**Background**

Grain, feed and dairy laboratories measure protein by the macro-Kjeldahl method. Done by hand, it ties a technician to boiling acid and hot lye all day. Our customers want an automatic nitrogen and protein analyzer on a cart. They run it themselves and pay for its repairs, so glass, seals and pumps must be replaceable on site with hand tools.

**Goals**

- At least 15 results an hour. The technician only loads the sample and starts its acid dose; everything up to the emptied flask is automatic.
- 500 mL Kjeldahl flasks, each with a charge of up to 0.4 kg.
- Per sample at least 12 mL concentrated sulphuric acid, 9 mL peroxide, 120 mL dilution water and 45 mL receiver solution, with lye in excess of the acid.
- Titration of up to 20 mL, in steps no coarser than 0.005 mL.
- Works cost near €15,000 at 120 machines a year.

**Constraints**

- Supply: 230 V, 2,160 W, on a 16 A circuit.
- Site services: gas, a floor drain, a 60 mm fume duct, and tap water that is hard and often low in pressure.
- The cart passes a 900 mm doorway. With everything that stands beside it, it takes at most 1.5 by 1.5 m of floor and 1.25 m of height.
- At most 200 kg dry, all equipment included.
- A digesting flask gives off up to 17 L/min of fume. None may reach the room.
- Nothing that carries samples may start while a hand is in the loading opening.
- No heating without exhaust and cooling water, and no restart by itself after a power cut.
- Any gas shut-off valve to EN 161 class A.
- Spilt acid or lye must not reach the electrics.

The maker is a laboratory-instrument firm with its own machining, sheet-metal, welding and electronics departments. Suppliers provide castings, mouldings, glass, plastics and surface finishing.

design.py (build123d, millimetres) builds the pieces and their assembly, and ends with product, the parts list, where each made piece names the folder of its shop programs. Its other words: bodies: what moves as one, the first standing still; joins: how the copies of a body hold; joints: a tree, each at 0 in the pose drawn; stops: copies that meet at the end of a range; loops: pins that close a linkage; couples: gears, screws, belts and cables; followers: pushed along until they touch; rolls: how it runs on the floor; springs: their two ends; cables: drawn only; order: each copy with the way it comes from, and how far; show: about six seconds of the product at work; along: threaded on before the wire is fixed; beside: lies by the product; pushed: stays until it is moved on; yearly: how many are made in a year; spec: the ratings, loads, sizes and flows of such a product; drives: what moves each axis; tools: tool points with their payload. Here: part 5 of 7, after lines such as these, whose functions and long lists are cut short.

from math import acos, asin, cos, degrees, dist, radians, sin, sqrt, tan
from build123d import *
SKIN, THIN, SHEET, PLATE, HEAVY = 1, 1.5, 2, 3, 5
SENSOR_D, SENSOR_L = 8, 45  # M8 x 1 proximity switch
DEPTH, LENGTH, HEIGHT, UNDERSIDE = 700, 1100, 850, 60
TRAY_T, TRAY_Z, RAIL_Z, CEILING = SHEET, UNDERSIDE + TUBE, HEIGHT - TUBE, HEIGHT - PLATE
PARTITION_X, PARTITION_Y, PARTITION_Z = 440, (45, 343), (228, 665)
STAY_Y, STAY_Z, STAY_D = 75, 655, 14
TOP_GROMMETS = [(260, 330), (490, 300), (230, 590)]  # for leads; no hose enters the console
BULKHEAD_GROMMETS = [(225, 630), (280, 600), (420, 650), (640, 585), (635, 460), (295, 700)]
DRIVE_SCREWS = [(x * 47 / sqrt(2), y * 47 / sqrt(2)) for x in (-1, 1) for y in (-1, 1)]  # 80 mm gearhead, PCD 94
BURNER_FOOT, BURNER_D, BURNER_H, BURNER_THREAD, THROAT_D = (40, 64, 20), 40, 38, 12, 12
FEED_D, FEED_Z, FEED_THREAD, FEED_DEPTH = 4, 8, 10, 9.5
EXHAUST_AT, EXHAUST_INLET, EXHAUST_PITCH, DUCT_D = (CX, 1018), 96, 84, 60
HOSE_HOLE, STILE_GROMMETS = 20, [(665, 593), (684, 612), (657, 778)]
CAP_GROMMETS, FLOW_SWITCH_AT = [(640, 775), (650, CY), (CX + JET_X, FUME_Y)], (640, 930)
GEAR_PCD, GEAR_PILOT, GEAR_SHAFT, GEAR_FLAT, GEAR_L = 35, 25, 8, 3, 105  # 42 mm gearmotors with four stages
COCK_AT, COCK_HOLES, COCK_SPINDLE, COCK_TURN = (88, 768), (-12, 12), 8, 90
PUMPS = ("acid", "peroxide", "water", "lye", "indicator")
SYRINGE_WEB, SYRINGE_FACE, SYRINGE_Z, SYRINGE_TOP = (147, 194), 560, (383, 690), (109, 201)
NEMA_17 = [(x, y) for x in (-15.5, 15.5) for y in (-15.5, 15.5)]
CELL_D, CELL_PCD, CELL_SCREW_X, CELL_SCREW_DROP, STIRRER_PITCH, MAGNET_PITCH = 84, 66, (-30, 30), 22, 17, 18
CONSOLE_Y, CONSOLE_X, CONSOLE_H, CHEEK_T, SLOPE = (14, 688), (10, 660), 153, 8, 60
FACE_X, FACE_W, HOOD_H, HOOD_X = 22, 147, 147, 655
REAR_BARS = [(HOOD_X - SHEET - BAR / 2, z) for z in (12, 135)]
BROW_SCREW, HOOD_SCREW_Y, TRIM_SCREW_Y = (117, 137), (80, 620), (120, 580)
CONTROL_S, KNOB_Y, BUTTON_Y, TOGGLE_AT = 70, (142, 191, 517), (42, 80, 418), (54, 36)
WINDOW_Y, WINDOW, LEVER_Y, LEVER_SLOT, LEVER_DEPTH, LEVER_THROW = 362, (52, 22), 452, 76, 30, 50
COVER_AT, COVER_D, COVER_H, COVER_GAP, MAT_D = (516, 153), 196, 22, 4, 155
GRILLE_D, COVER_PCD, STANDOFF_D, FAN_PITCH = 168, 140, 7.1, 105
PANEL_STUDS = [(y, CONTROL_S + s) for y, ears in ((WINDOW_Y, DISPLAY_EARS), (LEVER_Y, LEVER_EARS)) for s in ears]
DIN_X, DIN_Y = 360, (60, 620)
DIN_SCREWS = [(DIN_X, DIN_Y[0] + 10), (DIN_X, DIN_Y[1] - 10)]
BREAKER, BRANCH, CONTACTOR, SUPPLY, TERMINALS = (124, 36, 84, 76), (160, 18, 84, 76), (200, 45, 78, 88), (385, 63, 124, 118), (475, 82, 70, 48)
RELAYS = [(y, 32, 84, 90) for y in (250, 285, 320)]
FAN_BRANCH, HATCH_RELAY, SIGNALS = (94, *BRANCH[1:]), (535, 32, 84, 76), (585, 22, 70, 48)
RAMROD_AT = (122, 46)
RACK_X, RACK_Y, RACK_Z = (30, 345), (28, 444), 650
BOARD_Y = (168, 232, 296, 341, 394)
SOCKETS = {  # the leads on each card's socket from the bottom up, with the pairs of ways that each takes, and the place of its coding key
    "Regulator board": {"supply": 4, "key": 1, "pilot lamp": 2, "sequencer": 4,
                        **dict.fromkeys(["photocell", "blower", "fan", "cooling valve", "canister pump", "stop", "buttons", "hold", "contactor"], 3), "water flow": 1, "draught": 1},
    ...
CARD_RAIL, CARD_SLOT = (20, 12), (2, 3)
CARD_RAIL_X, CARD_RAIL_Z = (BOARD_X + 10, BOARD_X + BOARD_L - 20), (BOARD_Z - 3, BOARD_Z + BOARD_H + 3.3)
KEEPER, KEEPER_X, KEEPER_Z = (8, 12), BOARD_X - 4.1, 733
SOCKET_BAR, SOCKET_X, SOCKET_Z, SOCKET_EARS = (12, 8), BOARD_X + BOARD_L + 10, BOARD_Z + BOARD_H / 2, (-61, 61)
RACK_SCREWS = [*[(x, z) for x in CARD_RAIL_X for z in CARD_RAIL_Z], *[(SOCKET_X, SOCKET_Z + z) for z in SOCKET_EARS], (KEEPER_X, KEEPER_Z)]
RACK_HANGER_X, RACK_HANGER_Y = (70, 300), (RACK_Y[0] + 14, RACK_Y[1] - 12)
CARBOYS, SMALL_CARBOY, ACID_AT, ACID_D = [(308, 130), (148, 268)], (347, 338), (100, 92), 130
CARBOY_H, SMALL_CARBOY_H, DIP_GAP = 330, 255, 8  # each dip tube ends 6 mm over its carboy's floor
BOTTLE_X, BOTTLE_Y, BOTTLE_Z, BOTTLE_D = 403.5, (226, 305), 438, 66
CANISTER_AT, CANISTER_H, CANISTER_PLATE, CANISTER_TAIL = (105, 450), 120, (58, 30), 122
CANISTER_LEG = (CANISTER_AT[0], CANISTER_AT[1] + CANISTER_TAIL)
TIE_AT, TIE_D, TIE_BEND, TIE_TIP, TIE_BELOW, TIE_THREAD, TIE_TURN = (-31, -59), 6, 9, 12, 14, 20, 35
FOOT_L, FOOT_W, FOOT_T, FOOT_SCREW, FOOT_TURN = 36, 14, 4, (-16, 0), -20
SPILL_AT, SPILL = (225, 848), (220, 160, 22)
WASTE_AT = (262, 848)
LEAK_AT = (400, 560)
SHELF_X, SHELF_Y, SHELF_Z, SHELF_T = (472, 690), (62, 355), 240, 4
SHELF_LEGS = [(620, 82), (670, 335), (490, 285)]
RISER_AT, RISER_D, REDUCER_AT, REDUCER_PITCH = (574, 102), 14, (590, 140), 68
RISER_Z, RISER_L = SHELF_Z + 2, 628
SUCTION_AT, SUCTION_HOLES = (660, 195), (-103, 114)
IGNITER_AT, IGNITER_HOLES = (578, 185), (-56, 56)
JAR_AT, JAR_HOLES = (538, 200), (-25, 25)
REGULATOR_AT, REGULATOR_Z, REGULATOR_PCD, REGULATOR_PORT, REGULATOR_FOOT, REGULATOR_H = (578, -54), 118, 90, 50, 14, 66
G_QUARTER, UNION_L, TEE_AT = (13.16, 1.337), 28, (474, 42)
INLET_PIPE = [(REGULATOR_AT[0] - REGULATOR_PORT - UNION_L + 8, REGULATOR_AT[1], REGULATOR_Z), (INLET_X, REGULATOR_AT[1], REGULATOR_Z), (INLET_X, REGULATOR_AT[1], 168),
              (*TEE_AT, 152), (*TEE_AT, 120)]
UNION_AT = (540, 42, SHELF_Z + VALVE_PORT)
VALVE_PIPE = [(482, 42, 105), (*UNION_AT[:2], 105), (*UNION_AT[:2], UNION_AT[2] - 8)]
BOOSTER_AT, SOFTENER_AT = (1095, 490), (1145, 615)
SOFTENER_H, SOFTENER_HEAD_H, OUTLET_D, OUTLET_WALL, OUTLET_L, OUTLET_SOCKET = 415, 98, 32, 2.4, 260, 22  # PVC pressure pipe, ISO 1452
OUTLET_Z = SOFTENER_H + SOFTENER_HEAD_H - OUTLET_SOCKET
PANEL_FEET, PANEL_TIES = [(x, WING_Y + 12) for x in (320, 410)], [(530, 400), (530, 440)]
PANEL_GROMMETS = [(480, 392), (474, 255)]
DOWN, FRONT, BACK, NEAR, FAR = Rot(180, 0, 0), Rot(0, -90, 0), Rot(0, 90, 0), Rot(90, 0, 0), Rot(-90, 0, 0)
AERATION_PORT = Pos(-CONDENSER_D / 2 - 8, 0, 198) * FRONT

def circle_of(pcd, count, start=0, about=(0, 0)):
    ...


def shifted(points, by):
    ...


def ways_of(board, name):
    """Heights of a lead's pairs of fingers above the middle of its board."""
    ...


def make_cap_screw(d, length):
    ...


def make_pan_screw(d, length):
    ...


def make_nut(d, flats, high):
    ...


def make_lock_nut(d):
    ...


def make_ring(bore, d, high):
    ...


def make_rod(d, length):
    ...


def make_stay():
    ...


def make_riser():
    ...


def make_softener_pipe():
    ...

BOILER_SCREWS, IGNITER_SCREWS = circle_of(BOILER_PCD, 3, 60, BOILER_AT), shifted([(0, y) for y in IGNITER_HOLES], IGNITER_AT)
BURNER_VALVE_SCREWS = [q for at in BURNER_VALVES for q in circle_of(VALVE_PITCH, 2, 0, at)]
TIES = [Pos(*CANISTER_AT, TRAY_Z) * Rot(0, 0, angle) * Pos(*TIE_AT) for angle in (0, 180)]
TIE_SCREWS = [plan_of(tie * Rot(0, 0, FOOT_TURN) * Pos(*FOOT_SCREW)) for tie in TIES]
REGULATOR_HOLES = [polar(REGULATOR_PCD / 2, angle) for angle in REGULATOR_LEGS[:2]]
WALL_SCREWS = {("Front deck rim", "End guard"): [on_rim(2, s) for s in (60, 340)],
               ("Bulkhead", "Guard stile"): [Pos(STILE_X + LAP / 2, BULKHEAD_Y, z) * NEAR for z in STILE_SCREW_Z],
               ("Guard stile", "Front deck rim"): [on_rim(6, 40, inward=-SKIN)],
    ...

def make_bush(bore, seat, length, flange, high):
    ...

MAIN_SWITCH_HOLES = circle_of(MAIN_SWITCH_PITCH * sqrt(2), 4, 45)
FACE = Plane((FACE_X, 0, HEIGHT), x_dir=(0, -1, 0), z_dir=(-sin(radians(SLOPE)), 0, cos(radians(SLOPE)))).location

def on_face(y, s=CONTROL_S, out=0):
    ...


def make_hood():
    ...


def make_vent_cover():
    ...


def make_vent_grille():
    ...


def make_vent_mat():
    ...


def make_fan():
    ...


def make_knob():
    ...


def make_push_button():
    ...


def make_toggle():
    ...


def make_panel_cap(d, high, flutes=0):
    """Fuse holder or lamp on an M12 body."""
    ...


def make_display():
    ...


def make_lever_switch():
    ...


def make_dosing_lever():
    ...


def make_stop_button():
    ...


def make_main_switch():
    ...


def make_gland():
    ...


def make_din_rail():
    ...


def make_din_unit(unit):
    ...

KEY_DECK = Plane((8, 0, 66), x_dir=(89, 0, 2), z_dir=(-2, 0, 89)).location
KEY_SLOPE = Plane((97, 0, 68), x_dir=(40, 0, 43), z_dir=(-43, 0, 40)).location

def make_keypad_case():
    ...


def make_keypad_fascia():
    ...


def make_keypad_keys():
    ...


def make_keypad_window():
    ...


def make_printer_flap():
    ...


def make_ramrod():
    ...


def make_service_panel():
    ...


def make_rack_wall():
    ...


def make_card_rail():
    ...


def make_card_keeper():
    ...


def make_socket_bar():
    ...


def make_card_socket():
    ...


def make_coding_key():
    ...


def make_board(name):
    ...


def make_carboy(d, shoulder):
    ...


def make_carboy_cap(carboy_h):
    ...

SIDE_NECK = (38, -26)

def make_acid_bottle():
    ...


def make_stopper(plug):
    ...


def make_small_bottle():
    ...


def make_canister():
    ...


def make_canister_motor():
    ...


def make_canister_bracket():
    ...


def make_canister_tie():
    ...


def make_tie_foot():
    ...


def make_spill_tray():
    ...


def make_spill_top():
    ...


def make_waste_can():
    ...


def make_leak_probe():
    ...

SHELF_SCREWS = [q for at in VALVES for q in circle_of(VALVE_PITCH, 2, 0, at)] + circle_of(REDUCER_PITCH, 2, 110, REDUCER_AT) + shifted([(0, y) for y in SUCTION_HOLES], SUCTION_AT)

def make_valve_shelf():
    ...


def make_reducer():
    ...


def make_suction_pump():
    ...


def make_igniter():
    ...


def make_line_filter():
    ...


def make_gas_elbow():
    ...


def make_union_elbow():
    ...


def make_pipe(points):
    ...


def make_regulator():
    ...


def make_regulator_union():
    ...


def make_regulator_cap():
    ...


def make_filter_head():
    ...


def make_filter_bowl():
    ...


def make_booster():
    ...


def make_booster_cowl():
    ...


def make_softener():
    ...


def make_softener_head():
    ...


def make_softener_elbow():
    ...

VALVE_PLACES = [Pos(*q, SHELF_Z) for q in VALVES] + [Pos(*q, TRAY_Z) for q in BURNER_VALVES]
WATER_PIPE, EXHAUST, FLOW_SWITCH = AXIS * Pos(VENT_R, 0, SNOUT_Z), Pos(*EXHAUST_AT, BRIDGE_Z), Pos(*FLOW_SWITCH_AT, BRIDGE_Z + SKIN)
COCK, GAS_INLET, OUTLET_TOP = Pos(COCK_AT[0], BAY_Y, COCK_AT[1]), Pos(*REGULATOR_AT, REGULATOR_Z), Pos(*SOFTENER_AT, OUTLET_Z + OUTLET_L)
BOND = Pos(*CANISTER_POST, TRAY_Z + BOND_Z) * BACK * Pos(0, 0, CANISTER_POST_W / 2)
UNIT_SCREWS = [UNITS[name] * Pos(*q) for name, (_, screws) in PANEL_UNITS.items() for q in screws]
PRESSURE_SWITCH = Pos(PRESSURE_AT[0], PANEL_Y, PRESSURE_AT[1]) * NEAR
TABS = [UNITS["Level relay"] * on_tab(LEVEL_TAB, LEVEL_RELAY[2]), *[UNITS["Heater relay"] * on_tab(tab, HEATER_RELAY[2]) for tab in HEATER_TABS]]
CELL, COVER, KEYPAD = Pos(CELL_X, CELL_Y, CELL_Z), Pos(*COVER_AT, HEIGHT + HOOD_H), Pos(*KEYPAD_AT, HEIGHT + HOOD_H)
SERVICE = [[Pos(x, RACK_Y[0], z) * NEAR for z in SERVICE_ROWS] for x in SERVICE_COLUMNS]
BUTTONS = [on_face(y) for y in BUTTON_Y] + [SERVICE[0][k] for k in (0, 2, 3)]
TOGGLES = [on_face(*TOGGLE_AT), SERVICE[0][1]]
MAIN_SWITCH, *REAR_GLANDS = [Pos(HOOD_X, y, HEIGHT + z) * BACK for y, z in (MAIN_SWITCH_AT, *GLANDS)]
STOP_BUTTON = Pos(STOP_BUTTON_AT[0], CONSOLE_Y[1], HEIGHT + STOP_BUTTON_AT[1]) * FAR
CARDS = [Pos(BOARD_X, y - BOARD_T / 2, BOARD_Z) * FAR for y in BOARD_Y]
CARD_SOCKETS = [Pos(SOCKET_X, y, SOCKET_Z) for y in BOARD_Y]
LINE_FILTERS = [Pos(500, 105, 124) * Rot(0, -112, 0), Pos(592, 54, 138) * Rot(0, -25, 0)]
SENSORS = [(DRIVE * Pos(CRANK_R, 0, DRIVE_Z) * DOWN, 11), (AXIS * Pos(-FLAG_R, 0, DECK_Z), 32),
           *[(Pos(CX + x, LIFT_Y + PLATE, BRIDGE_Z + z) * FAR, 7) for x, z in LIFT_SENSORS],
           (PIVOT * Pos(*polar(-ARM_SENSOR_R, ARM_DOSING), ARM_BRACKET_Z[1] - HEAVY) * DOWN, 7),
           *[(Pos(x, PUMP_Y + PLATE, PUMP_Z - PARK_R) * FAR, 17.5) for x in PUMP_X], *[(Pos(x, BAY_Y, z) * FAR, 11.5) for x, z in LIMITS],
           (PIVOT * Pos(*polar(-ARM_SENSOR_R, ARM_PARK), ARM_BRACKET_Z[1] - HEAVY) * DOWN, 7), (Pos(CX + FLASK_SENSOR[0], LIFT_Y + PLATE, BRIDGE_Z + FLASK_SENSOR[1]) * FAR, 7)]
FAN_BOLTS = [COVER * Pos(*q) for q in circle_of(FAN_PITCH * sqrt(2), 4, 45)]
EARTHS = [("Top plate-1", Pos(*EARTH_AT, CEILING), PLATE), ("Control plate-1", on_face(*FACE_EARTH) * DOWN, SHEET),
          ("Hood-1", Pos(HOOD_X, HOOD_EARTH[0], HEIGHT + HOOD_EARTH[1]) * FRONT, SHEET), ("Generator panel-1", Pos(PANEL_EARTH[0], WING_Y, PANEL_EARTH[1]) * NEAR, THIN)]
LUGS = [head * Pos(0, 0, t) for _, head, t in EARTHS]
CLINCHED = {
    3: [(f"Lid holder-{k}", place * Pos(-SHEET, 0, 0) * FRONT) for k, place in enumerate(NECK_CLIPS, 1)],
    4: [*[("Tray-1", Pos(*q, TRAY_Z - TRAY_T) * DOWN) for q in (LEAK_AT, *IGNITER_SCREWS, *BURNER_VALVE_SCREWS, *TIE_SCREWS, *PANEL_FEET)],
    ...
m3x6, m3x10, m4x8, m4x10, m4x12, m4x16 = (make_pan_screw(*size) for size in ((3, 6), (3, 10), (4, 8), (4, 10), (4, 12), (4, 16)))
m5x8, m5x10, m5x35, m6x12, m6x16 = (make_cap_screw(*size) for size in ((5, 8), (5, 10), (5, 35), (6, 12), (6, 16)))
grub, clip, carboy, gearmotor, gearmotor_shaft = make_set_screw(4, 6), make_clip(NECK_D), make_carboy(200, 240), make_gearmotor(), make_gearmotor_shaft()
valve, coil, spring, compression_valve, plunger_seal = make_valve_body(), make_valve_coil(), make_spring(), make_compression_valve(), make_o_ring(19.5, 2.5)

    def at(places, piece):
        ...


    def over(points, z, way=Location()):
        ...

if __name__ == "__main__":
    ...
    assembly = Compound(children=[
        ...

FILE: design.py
        *at([on_face(y) for y in KNOB_Y], make_nut(10, 14, 2.5)),  # Potentiometer nut
        *at([on_face(y, out=1) for y in KNOB_Y], make_knob()),  # Knob
        *at(BUTTONS, make_push_button()),  # Push button
        *at(TOGGLES, make_toggle()),  # Toggle switch
        SERVICE[1][0] * make_panel_cap(12, 10),  # Pilot lamp-1
        *at(SERVICE[1][1:], make_panel_cap(19, 16, 10)),  # Fuse holder
        *at([place * Pos(0, 0, -SHEET) * DOWN for place in BUTTONS + REAR_GLANDS] + [STOP_BUTTON * Pos(0, 0, -CHEEK_T) * DOWN, FLOW_SWITCH * Pos(0, 0, -SKIN) * DOWN], make_nut(16, 19, 4)),  # Large panel nut
        *at([place * Pos(0, 0, -SHEET) * DOWN for place in TOGGLES + SERVICE[1]] + [PRESSURE_SWITCH * Pos(0, 0, -THIN) * DOWN], make_nut(12, 15, 3)),  # Small panel nut
        on_face(WINDOW_Y) * make_display(),  # Display-1
        on_face(LEVER_Y) * make_lever_switch(),  # Lever switch-1
        *at([on_face(*q) * DOWN for q in PANEL_STUDS], make_rod(3, 10)),  # Panel stud
        *at([on_face(*q, -SHEET - PLATE) * DOWN for q in PANEL_STUDS], make_lock_nut(3)),  # Stud nut
        on_face(LEVER_Y, out=-LEVER_DEPTH) * Rot(-LEVER_THROW / 2, 0, 0) * make_dosing_lever(),  # Dosing lever-1
        Pos(0, 0, HEIGHT) * make_hood(),  # Hood-1
        *at([Pos(HOOD_X, y, HEIGHT + z) * BACK for y in HOOD_SCREW_Y for _, z in REAR_BARS], m4x8),  # Hood screw
        COVER * Pos(0, 0, COVER_H) * DOWN * make_vent_cover(),  # Vent cover-1
        COVER * Pos(0, 0, COVER_H - SHEET) * make_vent_grille(),  # Vent grille-1
        COVER * Pos(0, 0, COVER_H) * make_vent_mat(),  # Vent mat-1
        *at([COVER * place for place in over(circle_of(COVER_PCD, 4), COVER_H, DOWN)], make_ring(4, STANDOFF_D, COVER_H)),  # Cover standoff
        *at([COVER * place for place in over(circle_of(COVER_PCD, 4), -SHEET, DOWN)], m4x10),  # Cover screw
        COVER * Pos(0, 0, -SHEET) * make_fan(),  # Fan-1
        *at(FAN_BOLTS, make_pan_screw(4, 35)),  # Fan screw
        *at([bolt * Pos(0, 0, -SHEET - 25) * DOWN for bolt in FAN_BOLTS], make_lock_nut(4)),  # Fan nut
        STOP_BUTTON * make_stop_button(),  # Stop button-1
        MAIN_SWITCH * make_main_switch(),  # Main switch-1
        *at([MAIN_SWITCH * place for place in over(MAIN_SWITCH_HOLES, 4)], m4x16),  # Main switch screw
        *at([MAIN_SWITCH * place for place in over(MAIN_SWITCH_HOLES, -SHEET, DOWN)], make_lock_nut(4)),  # Main switch nut
        *at(REAR_GLANDS, make_gland()),  # Cable gland
        Pos(DIN_X, 0, HEIGHT) * make_din_rail(),  # DIN rail-1
        *at(over(DIN_SCREWS, HEIGHT + 1), m4x8),  # DIN rail screw
        Pos(DIN_X, BREAKER[0], HEIGHT) * make_din_unit(BREAKER),  # Breaker-1
        *at([Pos(DIN_X, unit[0], HEIGHT) for unit in (BRANCH, FAN_BRANCH)], make_din_unit(BRANCH)),  # Branch breaker
        Pos(DIN_X, CONTACTOR[0], HEIGHT) * make_din_unit(CONTACTOR),  # Contactor-1
        *at([Pos(DIN_X, relay[0], HEIGHT) for relay in RELAYS], make_din_unit(RELAYS[0])),  # Solid-state relay
        Pos(DIN_X, SUPPLY[0], HEIGHT) * make_din_unit(SUPPLY),  # Power supply-1
        Pos(DIN_X, TERMINALS[0], HEIGHT) * make_din_unit(TERMINALS),  # Terminal block-1
        Pos(DIN_X, HATCH_RELAY[0], HEIGHT) * make_din_unit(HATCH_RELAY),  # Hatch relay-1
        Pos(DIN_X, SIGNALS[0], HEIGHT) * make_din_unit(SIGNALS),  # Signal terminal block-1
        *at([head for _, head, _ in EARTHS], make_rod(4, 12)),  # Earth stud
        *at([*LUGS, BOND], make_ring(4.3, 10, 1)),  # Earth lug
        *at([lug * Pos(0, 0, 1) for lug in LUGS], make_lock_nut(4)),  # Earth nut
        KEYPAD * make_keypad_case(),  # Keypad case-1
        KEYPAD * make_keypad_fascia(),  # Keypad fascia-1
        KEYPAD * KEY_DECK * Pos(11, -100, 1.02) * make_keypad_keys(),  # Keypad keys-1
        KEYPAD * KEY_SLOPE * Pos(0, 0, 0.98) * make_keypad_window(),  # Keypad window-1
        KEYPAD * KEY_SLOPE * Pos(0, 0, 0.98) * make_printer_flap(),  # Printer flap-1
        Pos(*RAMROD_AT, HEIGHT + HOOD_H + 14) * Rot(0, 0, -0.5) * make_ramrod(),  # Sample plunger-1

        Pos(0, RACK_Y[0], 0) * make_service_panel(),  # Service panel-1
        Pos(0, RACK_Y[1], 0) * make_rack_wall(),  # Rack wall-1
        *at([Pos(x, 0, z) * Rot(0, turn, 0) for z, turn in zip(CARD_RAIL_Z, (0, 180)) for x in CARD_RAIL_X], make_card_rail()),  # Card rail
        *at([Pos(CARD_RAIL_X[0] - CARD_RAIL[0] / 2, y, CARD_RAIL_Z[0] - 1) * FRONT for y in BOARD_Y], m3x6),  # Card rail screw
        Pos(KEEPER_X, 0, KEEPER_Z) * make_card_keeper(),  # Card keeper-1
        *at([Pos(SOCKET_X, 0, SOCKET_Z + z) for z in SOCKET_EARS], make_socket_bar()),  # Socket bar
        *at(CARD_SOCKETS, make_card_socket()),  # Card socket
        *at([place * Pos(0, 0, *ways_of(name, "key")) for place, name in zip(CARD_SOCKETS, SOCKETS)], make_coding_key()),  # Coding key
        *at([place * Pos(SOCKET_BAR[0] / 2 + 3, 0, z) * BACK for place in CARD_SOCKETS for z in SOCKET_EARS], m3x10),  # Socket screw
        *at([Pos(x, y, z) * side for y, side in ((RACK_Y[0], NEAR), (RACK_Y[1] + SHEET, FAR)) for x, z in RACK_SCREWS], m4x10),  # Rack screw
        *at([Pos(x, y, HEIGHT) for x in RACK_HANGER_X for y in RACK_HANGER_Y], m4x8),  # Rack hanger screw
        Pos(RACK_X[1], STAY_Y, STAY_Z) * BACK * make_stay(),  # Stay-1
        *at([Pos(RACK_X[1] - SHEET, STAY_Y, STAY_Z) * FRONT, Pos(PARTITION_X + SHEET, STAY_Y, STAY_Z) * BACK], m6x12),  # Stay screw
        CARDS[0] * make_board("Regulator board"),  # Regulator board-1
        CARDS[1] * make_board("Output board"),  # Output board-1
        CARDS[2] * make_board("Sequencer board"),  # Sequencer board-1
        CARDS[3] * make_board("Syringe board"),  # Syringe board-1
        CARDS[4] * make_board("Photocell board"),  # Photocell board-1

        Pos(*CARBOYS[0], TRAY_Z) * Rot(0, 0, 100) * carboy,  # Lye carboy-1
        Pos(*CARBOYS[1], TRAY_Z) * carboy,  # Indicator carboy-1
        Pos(*SMALL_CARBOY, TRAY_Z) * Rot(0, 0, 60) * make_carboy(160, 175),  # Water carboy-1
        *at(over(CARBOYS, TRAY_Z + CARBOY_H), make_carboy_cap(CARBOY_H)),  # Carboy cap
        Pos(*SMALL_CARBOY, TRAY_Z + SMALL_CARBOY_H) * make_carboy_cap(SMALL_CARBOY_H),  # Water carboy cap-1
        Pos(*ACID_AT, TRAY_Z) * make_acid_bottle(),  # Acid bottle-1
        Pos(*ACID_AT, TRAY_Z + 232) * make_stopper(26),  # Hose stopper-1
        Pos(*ACID_AT, TRAY_Z + 219) * Pos(*SIDE_NECK) * make_stopper(20),  # Filling stopper-1
        *at([Pos(BOTTLE_X, y, BOTTLE_Z) for y in BOTTLE_Y], make_small_bottle()),  # Small bottle
        Pos(*CANISTER_AT, TRAY_Z) * make_canister(),  # Canister-1
        Pos(*CANISTER_AT, TRAY_Z + CANISTER_H) * make_canister_motor(),  # Canister pump-1
        Pos(*CANISTER_AT, TRAY_Z + CANISTER_H) * make_canister_bracket(),  # Canister bracket-1
        Pos(*CANISTER_LEG, TRAY_Z + CANISTER_H + PLATE) * m6x12,  # Canister screw-1
        *at([tie * Rot(0, 0, TIE_TURN) for tie in TIES], make_canister_tie()),  # Canister tie
        *at([tie * Rot(0, 0, FOOT_TURN) for tie in TIES], make_tie_foot()),  # Tie foot
        *at([tie * Pos(0, 0, -TRAY_T) * DOWN for tie in TIES], make_lock_nut(TIE_D)),  # Tie nut
        *at(over(TIE_SCREWS, TRAY_Z + FOOT_T) + [BOND * Pos(0, 0, 1)], m4x10),  # Tie screw
        Pos(*SPILL_AT, TRAY_Z) * make_spill_tray(),  # Spill tray-1
        Pos(*SPILL_AT, TRAY_Z + SPILL[2]) * make_spill_top(),  # Spill tray top-1
        Pos(*WASTE_AT, TRAY_Z + THIN) * make_waste_can(),  # Waste can-1
        Pos(*LEAK_AT, TRAY_Z) * make_leak_probe(),  # Leak probe-1
        Pos(*LEAK_AT, TRAY_Z + 4) * m4x10,  # Probe screw-1
        Pos(0, 0, SHELF_Z) * make_valve_shelf(),  # Valve shelf-1
        *at(over(SHELF_LEGS, SHELF_Z), m6x12),  # Shelf screw
        *at([VALVE_PLACES[k] for k in (0, 6, 7)], valve),  # Gas valve
        *at([VALVE_PLACES[k] * Pos(0, 0, 32) for k in (0, 6, 7)], coil),  # Gas valve coil
        *at(over(BURNER_VALVE_SCREWS, TRAY_Z + 3), m4x10),  # Burner valve screw
        *at(VALVE_PLACES[1:4], valve),  # Water valve
        *at([place * Pos(0, 0, 32) for place in VALVE_PLACES[1:4]], coil),  # Water valve coil
        VALVE_PLACES[4] * valve,  # Steam valve-1
        VALVE_PLACES[4] * Pos(0, 0, 32) * coil,  # Steam valve coil-1
        VALVE_PLACES[5] * valve,  # Drain valve-1
        VALVE_PLACES[5] * Pos(0, 0, 32) * coil,  # Drain valve coil-1
        Pos(*REDUCER_AT, SHELF_Z) * make_reducer(),  # Water reducer-1
        Pos(*SUCTION_AT, SHELF_Z) * make_suction_pump(),  # Suction pump-1
        *at(over(SHELF_SCREWS, SHELF_Z + 3), m4x8),  # Foot screw
        Pos(*RISER_AT, RISER_Z) * make_riser(),  # Riser-1
        *at([Pos(*RISER_AT, RISER_Z + RISER_L), Pos(*RISER_AT, SHELF_Z - SHELF_T) * DOWN], make_bush(7, 10.08, 20, 14, 2)),  # Riser bush
        Pos(*IGNITER_AT, TRAY_Z) * make_igniter(),  # Ignition unit-1
        *at(over(IGNITER_SCREWS, TRAY_Z + 3), m4x10),  # Ignition unit screw
        *at(LINE_FILTERS, make_line_filter()),  # Line filter
        Pos(*TEE_AT, TRAY_Z) * make_gas_elbow(),  # Gas elbow-1
        Pos(*INLET_PIPE[0]) * make_pipe(INLET_PIPE),  # Inlet pipe-1
        Pos(*VALVE_PIPE[0]) * make_pipe(VALVE_PIPE),  # Valve pipe-1
        Pos(*UNION_AT) * make_union_elbow(),  # Union elbow-1
        GAS_INLET * make_regulator(),  # Gas regulator-1
        GAS_INLET * Pos(0, 0, REGULATOR_H) * make_regulator_cap(),  # Regulator cap-1
        *at([GAS_INLET * place for place in over(REGULATOR_HOLES, -REGULATOR_FOOT - PLATE, DOWN)], m5x10),  # Regulator screw
        GAS_INLET * FRONT * Pos(0, 0, REGULATOR_PORT) * make_regulator_union(),  # Regulator union-1
        Pos(*JAR_AT, CEILING) * make_filter_head(),  # Filter cartridge-1
        Pos(*JAR_AT, CEILING - 30) * make_filter_bowl(),  # Filter bowl-1
        *at(over(shifted([(x, 0) for x in JAR_HOLES], JAR_AT), HEIGHT), make_cap_screw(5, 16)),  # Filter screw
        Pos(*BOOSTER_AT) * make_booster(),  # Booster pump-1
        Pos(*BOOSTER_AT, 350) * make_booster_cowl(),  # Booster cowl-1

        Pos(*SOFTENER_AT) * make_softener(),  # Softener-1
        Pos(*SOFTENER_AT, SOFTENER_H) * make_softener_head(),  # Softener head-1
        Pos(*SOFTENER_AT, OUTLET_Z) * make_softener_pipe(),  # Softener pipe-1
        OUTLET_TOP * make_softener_elbow(),  # Softener elbow-1
    ])


# Parts list: name: (copies, what it is)

S304, S316, ALU, ALU_SHEET, BRONZE, POM = "stainless steel 304", "stainless steel 316", "aluminium 6061-T6", "aluminium 5052-H32", "phosphor bronze", "acetal (POM)"
BLUE, BLACK, WHITE, CREAM, GREY, DARK = "#3d586e paint", "black plastic", "white plastic", "#e4d6c0 plastic", "grey plastic", "#3a2e2e plastic"


def made(material, finish=None, **more):
    return {"material": material, "finish": finish or material, **more}


def bought(name, grams=None, finish=None, material=None, threads=None, **more):
    entry = {"bought": name, "grams": grams, "finish": finish, "material": material, "threads": threads, **more}
    return {word: value for word, value in entry.items() if value is not None}


def thread(male, d, pitch, start, end, places=((0, 0),)):
    return [{"male": male, "d": d, "pitch": pitch, "from": [x, y, start], "to": [x, y, end]} for x, y in places]


def thread_at(male, d, pitch, length, places):
    """Threads that go down from each location."""
    return [{"male": male, "d": d, "pitch": pitch, "from": list(place.position), "to": list((place * Pos(0, 0, -length)).position)} for place in places]


CASTOR = "swivel castor 50 mm, M10 stem of class 8.8, 120 kg"
INDEX_MOTOR = "synchronous geared motor 230 V 25 W, 1500 rpm, 150:1 gearbox with 8 N m slip clutch"
LIFT_GEARMOTOR = "planetary geared motor 42 mm, 24 V 5 W, 5 rpm, 3 N m"
PUMP_GEARMOTOR = "planetary geared motor 42 mm, 24 V 15 W, 12 rpm, 5 N m"
STEPPER = "stepper motor NEMA 17, 400 steps, 12 V 0.4 A, with paired thrust bearings and M8 x 1 lead screw"
STIRRER = "geared motor 25 mm, 24 V 1.5 W, 450 rpm"
TRAVEL_POT = "slide potentiometer 10 k, 100 mm travel"
LEVER = "lever switch 24 V 2 A with detent"
PLUG_COCK = "quarter-turn cock for 6 mm tube, with spring-loaded plug, lever and foot"
KEYPAD_UNIT = "desk printing calculator with keypad and serial input, 24 V 10 W"
GAS_VALVE, WATER_VALVE, STEAM_VALVE, DRAIN_VALVE = (f"solenoid valve for {medium}, 24 V 6 W, normally shut, 8 mm compression ports" for medium in (
    "gas, EN 161 class A", "water, EPDM seat", "steam to 150 C, PTFE seat", "chemicals, PTFE diaphragm"))
SUMP = "vented drain canister with immersed pump 24 V 20 W and float switch"
REGULATOR = "gas pressure regulator 30 mbar, G1/4"
FILTER = "water filter 5 inch with clear bowl"
BOOSTER = "vertical multistage booster pump, G1/2, on its own supply"
SOFTENER = "water softener column 2 L"
CLIP = bought("padded spring clip for 34 mm tube", 9, S304, "stainless spring steel 301", flexible=True)
LID_SPRING = bought("torsion spring 0.6 x 10, 9 coils, preloaded 60 degrees", 1, S304, "stainless spring steel 301", flexible=True)  # 540 MPa with the lid open
PORT_THREAD, TAPER = thread(True, 10, 1, 0, -8), "self-sealing taper thread M10 x 1"
CARD_SOCKET = "card-edge socket, 2 x 40 ways at 2.54 mm, 3 A, with solder tags and coding key"
CARBOY_NECK = thread(True, 46, 4, CARBOY_H, CARBOY_H - 22)
SAFETY_HINGE = "hinge with built-in positive-break safety switch, 24 V 2 A, IP67, stop at 130 degrees"
SIGHT_WINDOW = "3 mm borosilicate pane in its silicone glazing gasket"

PARTS = {
    **{name: (count, made(S304)) for name, count in {
        "Tray": 1, "Tray bearer": 2, "Bottom rail": 2, "Bottom end rail": 2, "Foot block": 4, "Castor boss": 2, "Post": 4, "Corner block": 4, "Top rail": 2,
        "Service end rail": 1, "Cross rail": 1, "Bay end rail": 1, "Outer brace": 1, "Inner brace": 1, "Brace packer": 1, "Top plate": 1, "Bulkhead": 1, "Bulkhead strip": 1,
        "Back panel": 1, "Partition leg": 2, "Partition": 1, "Bottle shelf": 1, "Bottle hoop": 2, "Hoop post": 3, "Acid hoop": 1, "Hazard tag": 1,
        "Canister post": 1, "Funnel bracket": 1, "Deck leg": 4, "Shelf leg": 3, "Drive pillar": 4, "Drive plate": 1, "Index crank": 1, "Heat shield": 2,
        "Guide rod": 2, "Bridge sleeve": 4, "Lift bracket": 1, "Arm bracket": 1, "Stop pin": 2, "Pump panel": 1, "Syringe frame": 1, "Slide rod": 1, "Cell bracket": 1,
        "Canister bracket": 1, "Canister tie": 2, "Valve shelf": 1, "Riser": 1, "Stay": 1, "Crush sleeve": 4, "Drip roof": 1, "Drive guard": 1, "Piston rod": 1,
        "Cover peg": 1, "Piston link": 1, "Canister leg": 1, "Tie foot": 2, "Regulator bracket": 1}.items()},
    **{name: (count, made(S316)) for name, count in {
        "Deck": 1, "Carousel shaft": 1, "Hub": 2, "Shaft spacer": 1, "Slinger": 1, "Carousel plate": 1, "Lid holder": 6, "Lid arm": 6, "Bridge": 1, "Lid ramp": 1,
        "Stem": 2, "Arm post": 1, "Dispenser arm": 1, "Collar": 4, "Cam guard": 1, "Column": 1, "Rear deck rim": 1, "Front deck rim": 1, "Deck spout": 1,
        "Neck guide": 1, "Guide post": 3, "Lance": 2, "Deck sleeve": 3, "Water pipe": 1, "Guard stile": 1, "Front guard": 1, "End guard": 1, "Back guard": 1,
        "Guard roof": 1, "Hatch": 1, "Splash head": 1, "Splash dome": 1, "Vapour tube": 1, "Burner grid": 2}.items()},
    **{name: (count, made("brass C360", "brass")) for name, count in {"Burner": 2, "Burner foot": 2, "Burner tee": 1}.items()},
    **{name: (count, made(ALU)) for name, count in {"Coupling head": 1, "Pump crank": 5, "Brow bar": 1, "Rear bar": 2, "Card rail": 4, "Card keeper": 1, "Socket bar": 2,
                                                     "Magnet rotor": 1}.items()},
    **{name: (count, made(BRONZE)) for name, count in {"Lift cam": 1, "Pump rod": 5, "Guide sleeve": 1, "Thrust bush": 1, "Carriage": 1}.items()},
    **{name: (count, made("PTFE", WHITE)) for name, count in {"Lid": 6, "Lid bush": 12, "Nozzle": 1, "Piston": 1}.items()},
    **{name: (count, made(POM, WHITE)) for name, count in {"Arm bush": 3, "Head bush": 2, "Stop sleeve": 1}.items()},
    **{name: (count, made(POM, BLACK)) for name, count in {"Optical block": 1, "Cell lid": 1}.items()},
    **{name + " board": (1, made("FR4", "#8a9a70 plastic")) for name in ("Regulator", "Output", "Sequencer", "Syringe", "Photocell")},
    "Geneva wheel": (1, made("alloy steel 42CrMo4", "blackened steel")),
    "Locking disc": (1, made("alloy steel 42CrMo4", "blackened steel")),
    "Head spring": (2, made(S304)),
    "Arm spring": (1, made(S304, folder="head_spring")),
    "Plunger": (5, made(S316, "#38423c paint")),
    "Pump gland": (5, made(S316, threads=thread(True, 28, 1.5, -3, -12))),
    "Pump head": (5, made("PTFE", WHITE, threads=thread(False, 28, 1.5, 0, -10))),
    "Splash wall": (1, made(S304, "#5c524e paint")),
    "Generator panel": (1, made(S304, "#33262a paint")),
    "Service cheek": (1, made(ALU_SHEET, BLUE)),
    "Bay cheek": (1, made(ALU_SHEET, BLUE)),
    "Trim bar": (1, made(ALU, "#7d8c96 paint")),
    "Control plate": (1, made(ALU_SHEET, "#bfc3c6 paint")),
    "Hood": (1, made("steel DC01", "#4a5862 paint")),
    **dict.fromkeys(("Vent cover", "Vent grille"), (1, made(ALU_SHEET, "#e4d6c0 paint"))),
    "Vent mat": (1, made("foam", "#a87c50 plastic")),  # open-celled
    "Spill tray top": (1, made("PP", WHITE)),
    "Softener pipe": (1, made("PVC", DARK)),
    "Service panel": (1, made("steel DC01", "#a08e88 paint")),
    "Rack wall": (1, made("steel DC01", "#553a36 paint")),
    "Inlet pipe": (1, made("copper")),
    "Valve pipe": (1, made("copper")),

    # Screws, nuts and pins are A4 stainless. Those on moving pieces, motors and pumps go in with threadlocker.
    **{name: (count, bought(size, material=S316 if size.startswith(("ISO", "TAPPING")) else None)) for size, uses in {
        "ISO7045 M3x4": {"Web screw": 2},
        "ISO7045 M3x6": {"Card rail screw": 5, "Neck clip screw": 6, "Tube clip screw": 4, "Trim screw": 2, "Stepper screw": 4, "Stirrer screw": 2},
        "ISO7045 M3x10": {"Potentiometer screw": 2, "Socket screw": 10},
        "ISO7045 M4x8": {"Guard screw": 2, "Face screw": 3, "Hood screw": 4, "DIN rail screw": 2, "Rack hanger screw": 4, "Foot screw": 16, "Bottle shelf screw": 2,
                         "Wall screw": sum(map(len, WALL_SCREWS.values())), "Roof screw": 2, "Generator panel screw": len(PANEL_FEET + PANEL_TIES + UNIT_SCREWS)},
        "ISO7045 M4x10": {"Tie screw": 3, "Shield screw": 4, "Blower screw": 2, "Lift motor screw": 4, "Pump motor screw": 20, "Slide rod screw": 1, "Cover screw": 4,
                          "Rack screw": 14, "Probe screw": 1, "Ignition unit screw": 2, "Burner valve screw": 4, "Hatch screw": 2},
        "ISO7045 M4x12": {"Cock screw": 2, "Block screw": 2, "Exhaust fan screw": 4, "Hinge screw": 2},
        "ISO7045 M4x16": {"Cheek screw": 8, "Main switch screw": 4},
        "ISO7045 M4x30": {"Burner screw": 4},
        "ISO7045 M4x35": {"Fan screw": 4},
        "ISO4762 M4x12": {"Piston screw": 2},
        "ISO4762 M4x35": {"Console bolt": 4},
        "ISO4762 M5x8": {"Flag screw": 1, "Lift bracket screw": 2, "Arm bracket screw": 2, "Cell bracket screw": 2},
        "ISO4762 M5x10": {"Crank screw": 1, "Deck tie screw": 2, "Pump panel screw": 3, "Syringe frame screw": 2, "Generator screw": 3, "Regulator screw": 2},
        "ISO4762 M5x16": {"Index motor screw": 4, "Filter screw": 2},
        "ISO4762 M5x35": {"Bridge bolt": 4},
        "ISO4762 M6x12": {"Column screw": 4, "Guide screw": 2, "Stay screw": 2, "Shelf screw": 3, "Canister screw": 1, "Burner tee screw": 1},
        "ISO4762 M6x16": {"Deck screw": 4, "Wheel screw": 4, "Pillar screw": 8, "Plate screw": 4},
        "ISO4026 M3x10": {"Wiper set screw": 1, "Rotor set screw": 1},
        "ISO4026 M4x6": {"Cam set screw": 1, "Collar set screw": 4, "Crank set screw": 5},
        "ISO4026 M5x5": {"Stem set screw": 2},
        "ISO4026 M6x6": {"Lance plug": 2},  # with thread sealant
        "ISO10511 M3": {"Stud nut": 4},
        "ISO10511 M4": {"Fan nut": 4, "Earth nut": len(EARTHS), "Main switch nut": 4},
        "ISO7040 M6": {"Tie nut": 2},
        "ISO4035 M4": {"Roller nut": 1},
        "ISO4035 M6": {"Piston nut": 1},
        "STUD M3x10": {"Panel stud": 4},
        "STUD M4x12": {"Earth stud": len(EARTHS)},
        "STANDOFF M4x22": {"Cover standoff": 4},
        **{f"CLINCH M{d}": {f"M{d} clinch nut": len(nuts)} for d, nuts in CLINCHED.items()},
        "TAPPING 2.9x9.5": {"Catch screw": 8},
        "ISO4035 M8x1": {"Switch nut": len(SENSORS)},
        "ISO4035 M20x1.5": {"Shaft nut": 2, "Nozzle nut": 1},
        "ISO2338 3x8": {"Pump head pin": 5},
        "ISO2338 3x28": {"Collar pin": 2, "Rocker pin": 6},
        "ISO2338 4x24": {"Lid pin": 6},
        "ISO2338 6x16": {"Hub dowel": 2},
        "ISO2338 6x18": {"Wrist pin": 5},
        "BEARING 6005": {"Bearing outer ring": 2, "Bearing inner ring": 2},
        "MAGNET 6x8": {"Magnet": 2},
        "GLAND M16": {"Cable gland": 2}}.items() for name, count in uses.items()},
    "Plunger seal": (4, bought("ORING 19.5x2.5", material="rubber FKM")),
    "Lye seal": (1, bought("ORING 19.5x2.5", material="rubber EPDM")),
    "Barrel seal": (1, bought("ORING 6x1.5", material="rubber FKM")),
    "Column seal": (1, bought("ORING 84x2", material="rubber FKM")),
    "Barrel washer": (1, bought("PTFE washer 10.5 x 20 x 1", 0.5, WHITE, "PTFE")),
    "Sealing washer": (8, bought("bonded sealing washer M6, 316 with an FKM lip", 0.5, S316, S316)),
    "Bridge washer": (4, bought("heavy washer DIN 7349 M5", 2.4, S304, S304)),
    "Piston seal": (1, bought("ORING 18x3", material="rubber FKM")),
    "Key": (2, bought("parallel key DIN 6885 A 8 x 7 x 25", 10, S316, S316)),
    "Crank washer": (1, bought("large washer 5.3 x 18 x 1.6", 3, S304, S304)),
    "Guide washer": (2, bought("large washer ISO 7093 M6", 3, S304, S304)),
    "Earth lug": (len(EARTHS) + 1, bought("toothed earth ring terminal M4", 0.5, "brass", "brass C260")),
    "Potentiometer nut": (3, bought("panel nut M10 x 0.75", 2, "brass", "brass C360", thread(False, 10, 0.75, 0, 2.5))),
    "Small panel nut": (7, bought("panel nut M12 x 1", 2, "brass", "brass C360", thread(False, 12, 1, 0, 3))),
    "Large panel nut": (10, bought("panel nut M16 x 1.5", 4, "brass", "brass C360", thread(False, 16, 1.5, 0, 4))),
    "Gland liner": (5, bought("PTFE-lined plain bearing bush 20 x 23 x 40, on a 316 back", 28, S316, S316)),
    "Crank pin": (5, bought("shoulder screw 5 x 5, M4", 4, S304, S304, thread(True, 4, 0.7, 0, -7))),
    "Crank roller": (1, bought("stainless needle cam follower CF4, 12 mm", 8, "steel", "stainless steel 420", thread(True, 4, 0.7, -5, -11))),
    "V-ring": (1, bought("V-ring seal VA-50", 6, "black rubber", "rubber FKM")),
    "Grommet": (len(TOP_GROMMETS + BULKHEAD_GROMMETS), bought("grommet for a 40 mm hole", 6, "black rubber", "rubber EPDM")),
    "Bridge grommet": (1, bought("grommet for a 40 mm hole in 5 mm plate", 7, "black rubber", "rubber FKM")),
    "Guard grommet": (len(STILE_GROMMETS + CAP_GROMMETS), bought("grommet for a 20 mm hole", 2, "black rubber", "rubber FKM")),
    "Panel grommet": (len(PANEL_GROMMETS), bought("grommet for a 20 mm hole in 1.5 mm sheet", 2, "black rubber", "rubber EPDM")),
    **dict.fromkeys(("Funnel grommet", "Distillate grommet"), (1, bought("grommet for a 16 mm hole", 2, "black rubber", "rubber FKM"))),
    "Riser bush": (2, bought("ribbed conduit bush for a 10 mm bore", 1, BLACK, "PA6")),
    "Sealing cone": (2, bought("bored cone stopper 25/34", 14, "black rubber", "rubber EPDM")),
    "Lance cup": (2, bought("flat cup 18 mm with a 4 mm closed-cell EPDM pad, on an M10 x 1 fitting", 8, "black rubber", "rubber EPDM", thread(True, 10, 1, 0, 8))),
    "Castor stem": (6, bought(CASTOR, 30, "zinc steel", "steel C45", thread(True, 10, 1.5, 0, 20))),
    "Castor fork": (6, bought(CASTOR, 90, "#77705f paint", "zinc")),
    "Castor wheel": (6, bought(CASTOR, 70, "#332c2c plastic", "PA6")),
    "Panel catch": (4, bought("magnetic panel catch", 15, WHITE, "ABS")),
    "Index motor": (1, bought(INDEX_MOTOR, 2400, "grey paint", threads=thread(False, 5, 0.8, 0, -12, DRIVE_SCREWS))),
    "Index motor shaft": (1, bought(INDEX_MOTOR, 60, "steel", "steel C45", thread(False, 5, 0.8, 32.5, 19))),
    "Lift motor": (1, bought(LIFT_GEARMOTOR, 480, "zinc steel", threads=thread(False, 4, 0.7, 0, -8, circle_of(GEAR_PCD, 4, 45)))),
    "Lift motor shaft": (1, bought(LIFT_GEARMOTOR, 15, "steel", "steel C45")),
    "Pump motor": (5, bought(PUMP_GEARMOTOR, 480, "zinc steel", threads=thread(False, 4, 0.7, 0, -8, circle_of(GEAR_PCD, 4, 45)))),
    "Pump motor shaft": (5, bought(PUMP_GEARMOTOR, 15, "steel", "steel C45")),
    "Stepper": (1, bought(STEPPER, 280, "black paint", threads=thread(False, 3, 0.5, 0, 4.5, NEMA_17))),
    "Lead screw": (1, bought(STEPPER, 130, S304, S304, thread(True, 8, 1, -10, SYRINGE_Z[0] - SYRINGE_Z[1] + 6))),
    "Stirrer motor": (1, bought(STIRRER, 85, "zinc steel", threads=thread(False, 3, 0.5, 0, -6, circle_of(STIRRER_PITCH, 2)))),
    "Stirrer shaft": (1, bought(STIRRER, 3, "steel", "steel C45")),
    "Proximity switch": (len(SENSORS), bought("proximity sensor M8 x 1, 2 mm on all metals, 24 V 10 mA, with plug", 15, "chrome", "brass C360", thread(True, SENSOR_D, 1, 0, SENSOR_L - 5))),
    "Neck clip": (6, CLIP), "Tube clip": (2, CLIP), "Open lid spring": (3, LID_SPRING), "Shut lid spring": (3, LID_SPRING),
    "Condenser clip": (2, bought("padded spring clip for 50 mm tube", 14, S304, "stainless spring steel 301", flexible=True)),
    "Flask": (6, bought("Kjeldahl flask 500 mL with collar and side tube", 250, "clear", "glass")),  # borosilicate, blown to drawing like the fume collector
    "Fume collector": (1, bought("glass fume manifold with water-jet ejector", 190, "clear", "glass")),
    "Exhaust fan": (1, bought("acid-proof centrifugal fan 230 V 60 W, 150 m3/h, to 120 C, with draught switch", 1400, GREY, "PPS-GF40",
                              thread(False, 4, 0.7, 0, 8, circle_of(EXHAUST_PITCH * sqrt(2), 4, 45)))),
    "Flow switch": (1, bought("water flow switch 24 V 1 A, closed above 1.5 L/min", 120, "brass", "brass CW617N", thread(True, 16, 1.5, 0, -12))),
    "Hinge switch": (1, bought(SAFETY_HINGE, 50, BLACK, "PBT-GF30")),
    "Hinge leaf": (1, bought(SAFETY_HINGE, 20, BLACK, "PBT-GF30")),
    "Glazing gasket": (1, bought(SIGHT_WINDOW, 55, "black rubber", "silicone")),
    "Sight glass": (1, bought(SIGHT_WINDOW, 250, "clear", "glass")),
    "Aeration valve": (1, bought(f"PTFE aeration check valve, opening at 0.3 kPa from the air to its {TAPER}", 12, WHITE, "PTFE", PORT_THREAD)),
    "Condenser": (1, bought("stainless coil condenser 50 x 210, 0.05 m2", 900, S316, S316, thread_at(False, 10, 1, 10, [AERATION_PORT]))),
    "Overflow elbow": (1, bought("compression elbow for 16 mm tube, with 9 mm nipple", 70, S316, S316)),
    "Beaker": (1, bought("glass beaker 250 mL, tall form", 95, "clear", "glass")),
    "Syringe barrel": (1, bought("burette cylinder 25 mL, ground precision bore 23 H6", 50, "clear", "glass", thread(True, 10, 1, 0, 11))),
    "Acid bottle": (1, bought("two-necked Woulff bottle 2 L", 750, "clear", "glass")),
    "Hose stopper": (1, bought("PTFE stopper 26 mm, bored", 90, WHITE, "PTFE")),
    "Filling stopper": (1, bought("PTFE stopper 20 mm, vented", 75, WHITE, "PTFE")),
    "Lance valve": (3, bought(f"check valve for steam and lye, opening from its 6 mm compression port to its {TAPER}", 22, S316, S316, PORT_THREAD)),
    "Tube fitting": (3, bought(f"PTFE compression fitting for 6 mm tube, with {TAPER}", 3, WHITE, "PTFE", PORT_THREAD)),
    "Suction valve": (5, bought(f"PTFE inlet check valve, opening from its stepped nipple to its {TAPER}", 8, WHITE, "PTFE", PORT_THREAD)),
    "Delivery valve": (5, bought(f"PTFE outlet check valve, opening from its {TAPER} to its 6 mm compression port", 8, WHITE, "PTFE", PORT_THREAD)),
    "Refill valve": (1, bought("PTFE three-way solenoid valve 24 V 3 W", 90, WHITE, "PTFE", thread(False, 10, 1, 0, 9))),
    "Stir bar": (1, bought("magnetic stir bar 26 x 7", 4, WHITE, "PTFE")),
    "Gas jet": (2, bought("gas jet M6, 0.7 mm", 2, "brass", "brass C360", thread(True, 6, 1, 0, -6))),
    "Needle valve": (2, bought(f"angle needle valve for gas, from its 8 mm nipple to its {TAPER}", 60, "brass", "brass CW617N",
                               thread_at(True, 10, 1, 8, [Pos(-BURNER_FOOT[0] / 2, 0, FEED_Z) * FRONT]))),
    "Electrode": (4, bought("ceramic spark and flame electrode with M6 gland nut", 6, "white paint", "ceramic", thread(True, 6, 1, 0, -8))),
    "Hose nipple": (3, bought(f"hose nipple 8 mm with {TAPER}", 8, "brass", "brass CW617N", PORT_THREAD)),
    "Condensate trap": (1, bought("condensate pot for 60 mm duct, with water seal", 260, GREY, "PP")),
    "Rinse jet": (1, bought("hose tee 6 mm with M6 spray nozzle", 3, WHITE, "PP", thread(True, 6, 1, 0, -8))),
    "Knob": (3, bought("push-on knob 24 mm for a knurled 6 mm shaft", 7, BLACK, POM)),
    "Blower": (1, bought("centrifugal blower 24 V 20 W with flow signal", 700, "black paint", "steel DC01")),
    **dict.fromkeys(("Arm knob", "Hatch knob"), (1, bought("knob with M5 stud", 8, BLACK, "bakelite", thread(True, 5, 0.8, 0, -8)))),
    "Drip funnel": (1, bought("funnel 80 mm", 20, "#a8a596 plastic", "PP")),
    "Rinse cock": (1, bought(PLUG_COCK, 95, DARK, "PVC", thread_at(False, 4, 0.7, 11, [Pos(0, 0, z) * NEAR for z in COCK_HOLES]))),
    "Cock lever": (1, bought(PLUG_COCK, 25, "#463c3e paint", S316)),
    "Travel potentiometer": (1, bought(TRAVEL_POT, 18, "zinc steel")),
    "Potentiometer wiper": (1, bought(TRAVEL_POT, 1, "zinc steel")),
    "Photocell": (1, bought("photodiode in M12 holder, 5 V", 10, BLACK, threads=thread(True, 12, 1, 0, -9))),
    "Cell lamp": (1, bought("LED lamp 12 V 0.2 W in M12 holder", 10, BLACK, threads=thread(True, 12, 1, 0, -9))),
    "Steam generator": (1, bought("steam generator 230 V 1800 W with level probe, safety valve, vacuum breaker, thermostat and thermal cut-out", 3700, "#463c3e paint", S304)),
    "Level relay": (1, bought("conductive level relay 24 V 1 W, with two contacts", 45, "#7a2c22 plastic", "PA6 V0")),
    "Control transformer": (1, bought("safety transformer 230 V to 24 V 6 VA, with shrouded terminals", 280, "#463c3e paint", "steel DC01")),
    "Coil fuse": (1, bought("chassis fuse holder with 5 x 20 fuse, 0.25 A", 10, "#77705f plastic", "PA6 V0")),
    "Heater relay": (1, bought("two-pole power relay 230 V 25 A, 24 V AC coil", 120, "#2c2226 plastic", "PA6 V0")),
    "Generator terminals": (1, bought("shrouded terminal strip, five ways, 20 A", 25, "#6a4a3a plastic", "PA6 V0")),
    "Flag terminal": (len(TABS), bought("insulated flag receptacle 6.3 mm", 1, "#b8402e plastic", "PA6 V0")),
    "Pressure switch": (1, bought("steam pressure switch 24 V 2 A, opening at 0.5 bar", 70, "#8a6a48 paint", "brass CW617N", thread(True, 12, 1, 0, -10))),
    "Potentiometer": (3, bought("potentiometer 10 k, knurled 6 mm shaft", 20, "zinc steel", threads=thread(True, 10, 0.75, -SHEET, 5))),
    "Push button": (6, bought("push button 16 mm, 24 V 1 A", 14, "#c0392f plastic", threads=thread(True, 16, 1.5, 0, -14))),
    "Toggle switch": (2, bought("toggle switch 12 mm, 24 V 3 A", 18, "#4a423c plastic", threads=thread(True, 12, 1, 0, -12))),
    "Pilot lamp": (1, bought("pilot lamp 24 V 0.5 W", 8, "#c0392f plastic", threads=thread(True, 12, 1, 0, -12))),
    "Fuse holder": (3, bought("fuse holder with 5 x 20 fuse, 5 A at most", 12, BLACK, threads=thread(True, 12, 1, 0, -12))),  # T4 A, F5 A and T1 A from the top
    "Display": (1, bought("four-digit display module 5 V 0.3 W", 45, "#6c6a66 plastic", "ABS")),
    "Lever switch": (1, bought(LEVER, 90, BLACK, "ABS")),
    "Dosing lever": (1, bought(LEVER, 6, CREAM, "ABS")),
    "Stop button": (1, bought("latching emergency stop button 16 mm, 24 V 3 A", 30, "red plastic", threads=thread(True, 16, 1.5, 0, -14))),
    "Main switch": (1, bought("lockable two-pole main switch 230 V 20 A", 140, "red plastic", "PA6 V0")),
    "Card socket": (5, bought(CARD_SOCKET, 22, BLACK, "PA6 V0")),
    "Coding key": (5, bought(CARD_SOCKET, 0.02, WHITE, "PA6 V0")),
    "Fan": (1, bought("fan 120 mm, 24 V 3 W", 160, BLACK)),
    "DIN rail": (1, bought("DIN rail 35 x 7.5", 185, "zinc steel", "steel DC01")),
    "Breaker": (1, bought("circuit breaker 230 V 16 A, 30 mA, clip-on", 220, GREY, "PA6 V0")),
    "Branch breaker": (2, bought("circuit breaker 230 V 2 A, live and neutral, clip-on", 120, GREY, "PA6 V0")),
    "Contactor": (1, bought("four-pole contactor 20 A, 24 V coil, clip-on", 350, GREY, "PA6 V0")),
    "Solid-state relay": (3, bought("solid-state relay 230 V 15 A, clip-on", 200, BLACK, "PA6 V0")),
    "Power supply": (1, bought("power supply 230 V to 24 V 15 A, clip-on", 1100, "aluminium", "PA6 V0")),
    "Terminal block": (1, bought("terminal block, eight ways, 20 A, clip-on", 120, GREY, "PA6 V0")),
    "Signal terminal block": (1, bought("double-deck terminal block, four ways, clip-on", 35, GREY, "PA6 V0")),
    "Hatch relay": (1, bought("relay with force-guided contacts 230 V 6 A, 24 V 0.5 W coil with diode, clip-on", 110, GREY, "PA6 V0")),
    "Keypad case": (1, bought(KEYPAD_UNIT, 3200, CREAM, "ABS")),
    "Keypad fascia": (1, bought(KEYPAD_UNIT, 40, "#5a7076 plastic", "ABS")),
    "Keypad keys": (1, bought(KEYPAD_UNIT, 40, "#b8a78c plastic", "ABS")),
    "Keypad window": (1, bought(KEYPAD_UNIT, 5, "#43302f plastic", "acrylic")),
    "Printer flap": (1, bought(KEYPAD_UNIT, 15, "#4c5448 plastic", "ABS")),
    "Sample plunger": (1, bought("sample plunger with ring handle", 190, S304, S304)),
    "Lye carboy": (1, bought("carboy with handles, 200 mm", 600, "#c9b48c plastic", "HDPE", CARBOY_NECK)),
    "Indicator carboy": (1, bought("dark carboy with handles, 200 mm", 600, "#43343c plastic", "HDPE", CARBOY_NECK)),
    "Water carboy": (1, bought("carboy with handles, 160 mm", 350, "#b9b092 plastic", "HDPE", thread(True, 46, 4, SMALL_CARBOY_H, SMALL_CARBOY_H - 22))),
    **{name: (count, bought(f"vented screw cap with {high - DIP_GAP} mm dip tube", 35, BLACK, "PP", thread(False, 46, 4, 0, -22)))
       for name, count, high in (("Carboy cap", 2, CARBOY_H), ("Water carboy cap", 1, SMALL_CARBOY_H))},
    "Small bottle": (2, bought("bottle 250 mL with bored cap", 40, "#d5d0c0 plastic", "HDPE")),
    "Spill tray": (1, bought("laboratory tray 220 x 160 x 22", 70, DARK, "PP")),
    "Waste can": (1, bought("stainless waste can 4 L", 1000, S316, S316)),
    "Canister": (1, bought(SUMP, 400, "#b4b0a2 plastic", "PP")),
    "Canister pump": (1, bought(SUMP, 1100, "#454a50 paint")),
    "Leak probe": (1, bought("leak sensor 24 V 10 mA", 20, BLACK, "PP")),
    "Gas valve": (3, bought(GAS_VALVE, 170, "brass", "brass CW617N")),
    "Water valve": (3, bought(WATER_VALVE, 170, "brass", "brass CW617N")),
    "Steam valve": (1, bought(STEAM_VALVE, 170, S316, S316)),
    "Drain valve": (1, bought(DRAIN_VALVE, 50, WHITE, "PTFE")),
    **{f"{name} valve coil": (count, bought(unit, 130, "#c4763a plastic"))
       for name, count, unit in (("Gas", 3, GAS_VALVE), ("Water", 3, WATER_VALVE), ("Steam", 1, STEAM_VALVE), ("Drain", 1, DRAIN_VALVE))},
    "Water reducer": (1, bought("water pressure reducer 2 bar", 650, "#9a9890 paint", "brass CW617N")),
    "Suction pump": (1, bought("twin-head PTFE diaphragm suction pump 24 V 40 W, for hot lye", 2600, "#2c2226 paint")),
    "Ignition unit": (1, bought("ignition transformer and twin flame relay 230 V 30 W, with a contact for each burner valve", 2200, "#7c8068 paint")),
    "Line filter": (2, bought("in-line strainer for 6 mm hose", 20, "#d89050 plastic", "PA6")),
    "Gas elbow": (1, bought("compression tee 8 mm with blanking cap", 50, "brass", "brass CW617N")),
    "Union elbow": (1, bought("compression elbow 8 mm with standpipe", 35, "brass", "brass CW617N")),
    "Gas regulator": (1, bought(REGULATOR, 1100, "#a8402c paint", "zinc", thread(False, 5, 0.8, -REGULATOR_FOOT, -2, REGULATOR_HOLES)
                                + thread_at(False, *G_QUARTER, 12, [side * Pos(0, 0, REGULATOR_PORT) for side in (FRONT, BACK)]))),
    "Regulator union": (1, bought("compression union 8 mm to G1/4", 45, "blackened steel", "steel C45", thread(True, *G_QUARTER, 0, -9))),
    "Regulator cap": (1, bought(REGULATOR, 20, "#45683f plastic", "ABS")),
    "Filter cartridge": (1, bought(FILTER, 450, "#7a5040 plastic", "PP", thread(False, 5, 0.8, 0, -12, [(x, 0) for x in JAR_HOLES]))),
    "Filter bowl": (1, bought(FILTER, 200, "clear", "SAN")),
    "Booster pump": (1, bought(BOOSTER, 11000, "#4f7a8c paint", "cast iron")),
    "Booster cowl": (1, bought(BOOSTER, 300, "#2c2226 paint")),
    "Softener": (1, bought(SOFTENER, 2000, "#4f7a8c plastic", "PVC")),
    "Softener head": (1, bought(SOFTENER, 250, WHITE, "PVC")),
    "Softener elbow": (1, bought("solvent-weld elbow 32 mm with 10 mm hose nipple", 60, DARK, "PVC")),
}


def each(*names):
    """Copy names: all copies of a piece, or the one copy or group named."""
    return [copy for name in names for copy in ([f"{name}-{k + 1}" for k in range(PARTS[name][0])] if name in PARTS else [name])]


def some(name, *numbers):
    return [f"{name}-{k}" for k in numbers]


def joined(how, first, second):
    """Joins copy to copy, or shares the copies of the first evenly among those of the second."""
    a, b = each(first), each(second)
    return [[copy, b[k * len(b) // len(a)], how] for k, copy in enumerate(a)]


def point(place, x=0, y=0, z=0):
    return [round(v, 3) for v in (place * Pos(x, y, z)).position]


def way(place, x=0, y=0, z=0):
    return [round(v, 5) for v in (place * Pos(x, y, z)).position - place.position]


def joint(kind, name, on, at, axis, **more):
    return {"name": name, "type": kind, "on": on, "moves": name, "at": list(at), "axis": list(axis), **more}


def put(side, travel, *steps):
    """One step for each name, or for each list of names that go in together."""
    return [{"put": each(*([step] if isinstance(step, str) else step)), "from": list(side), "travel": travel} for step in steps]


def steer(names, *moves):
    return [{"put": each(*names), "path": [list(move) for move in moves]}]


def clinch(sheet):
    """The steps that press a sheet's nuts in."""
    return [step for nut, host, place in CLINCH_NUTS if host == sheet for step in put(way(place, z=1), 10, nut)]


def screw_on(sheet, *others):
    """The steps that screw a wall of the guard to the sheets that are there."""
    screws = [(pair, place) for pair, places in WALL_SCREWS.items() for place in places]
    return [step for k, (pair, place) in enumerate(screws, 1) if sheet in pair and set(pair) & set(others) for step in put(way(place, z=1), 15, f"Wall screw-{k}")]


def group(name, first, *steps):
    return [{"group": name, "steps": [{"put": each(first)}, *[step for several in steps for step in several]]}]


UP, BELOW, AHEAD, BEHIND, SERVICE_END, BAY_END = (0, 0, 1), (0, 0, -1), (-1, 0, 0), (1, 0, 0), (0, -1, 0), (0, 1, 0)
OUT, IN = way(FACE, z=1), way(FACE, z=-1)
CLINCH_NUTS = [(f"M{d} clinch nut-{k}", *nut) for d, nuts in CLINCHED.items() for k, nut in enumerate(nuts, 1)]
SIX, FIVE = range(1, 7), list(enumerate(PUMPS, 1))
LID_SPRINGS = ["Open lid spring-1", *each("Shut lid spring"), *some("Open lid spring", 2, 3)]
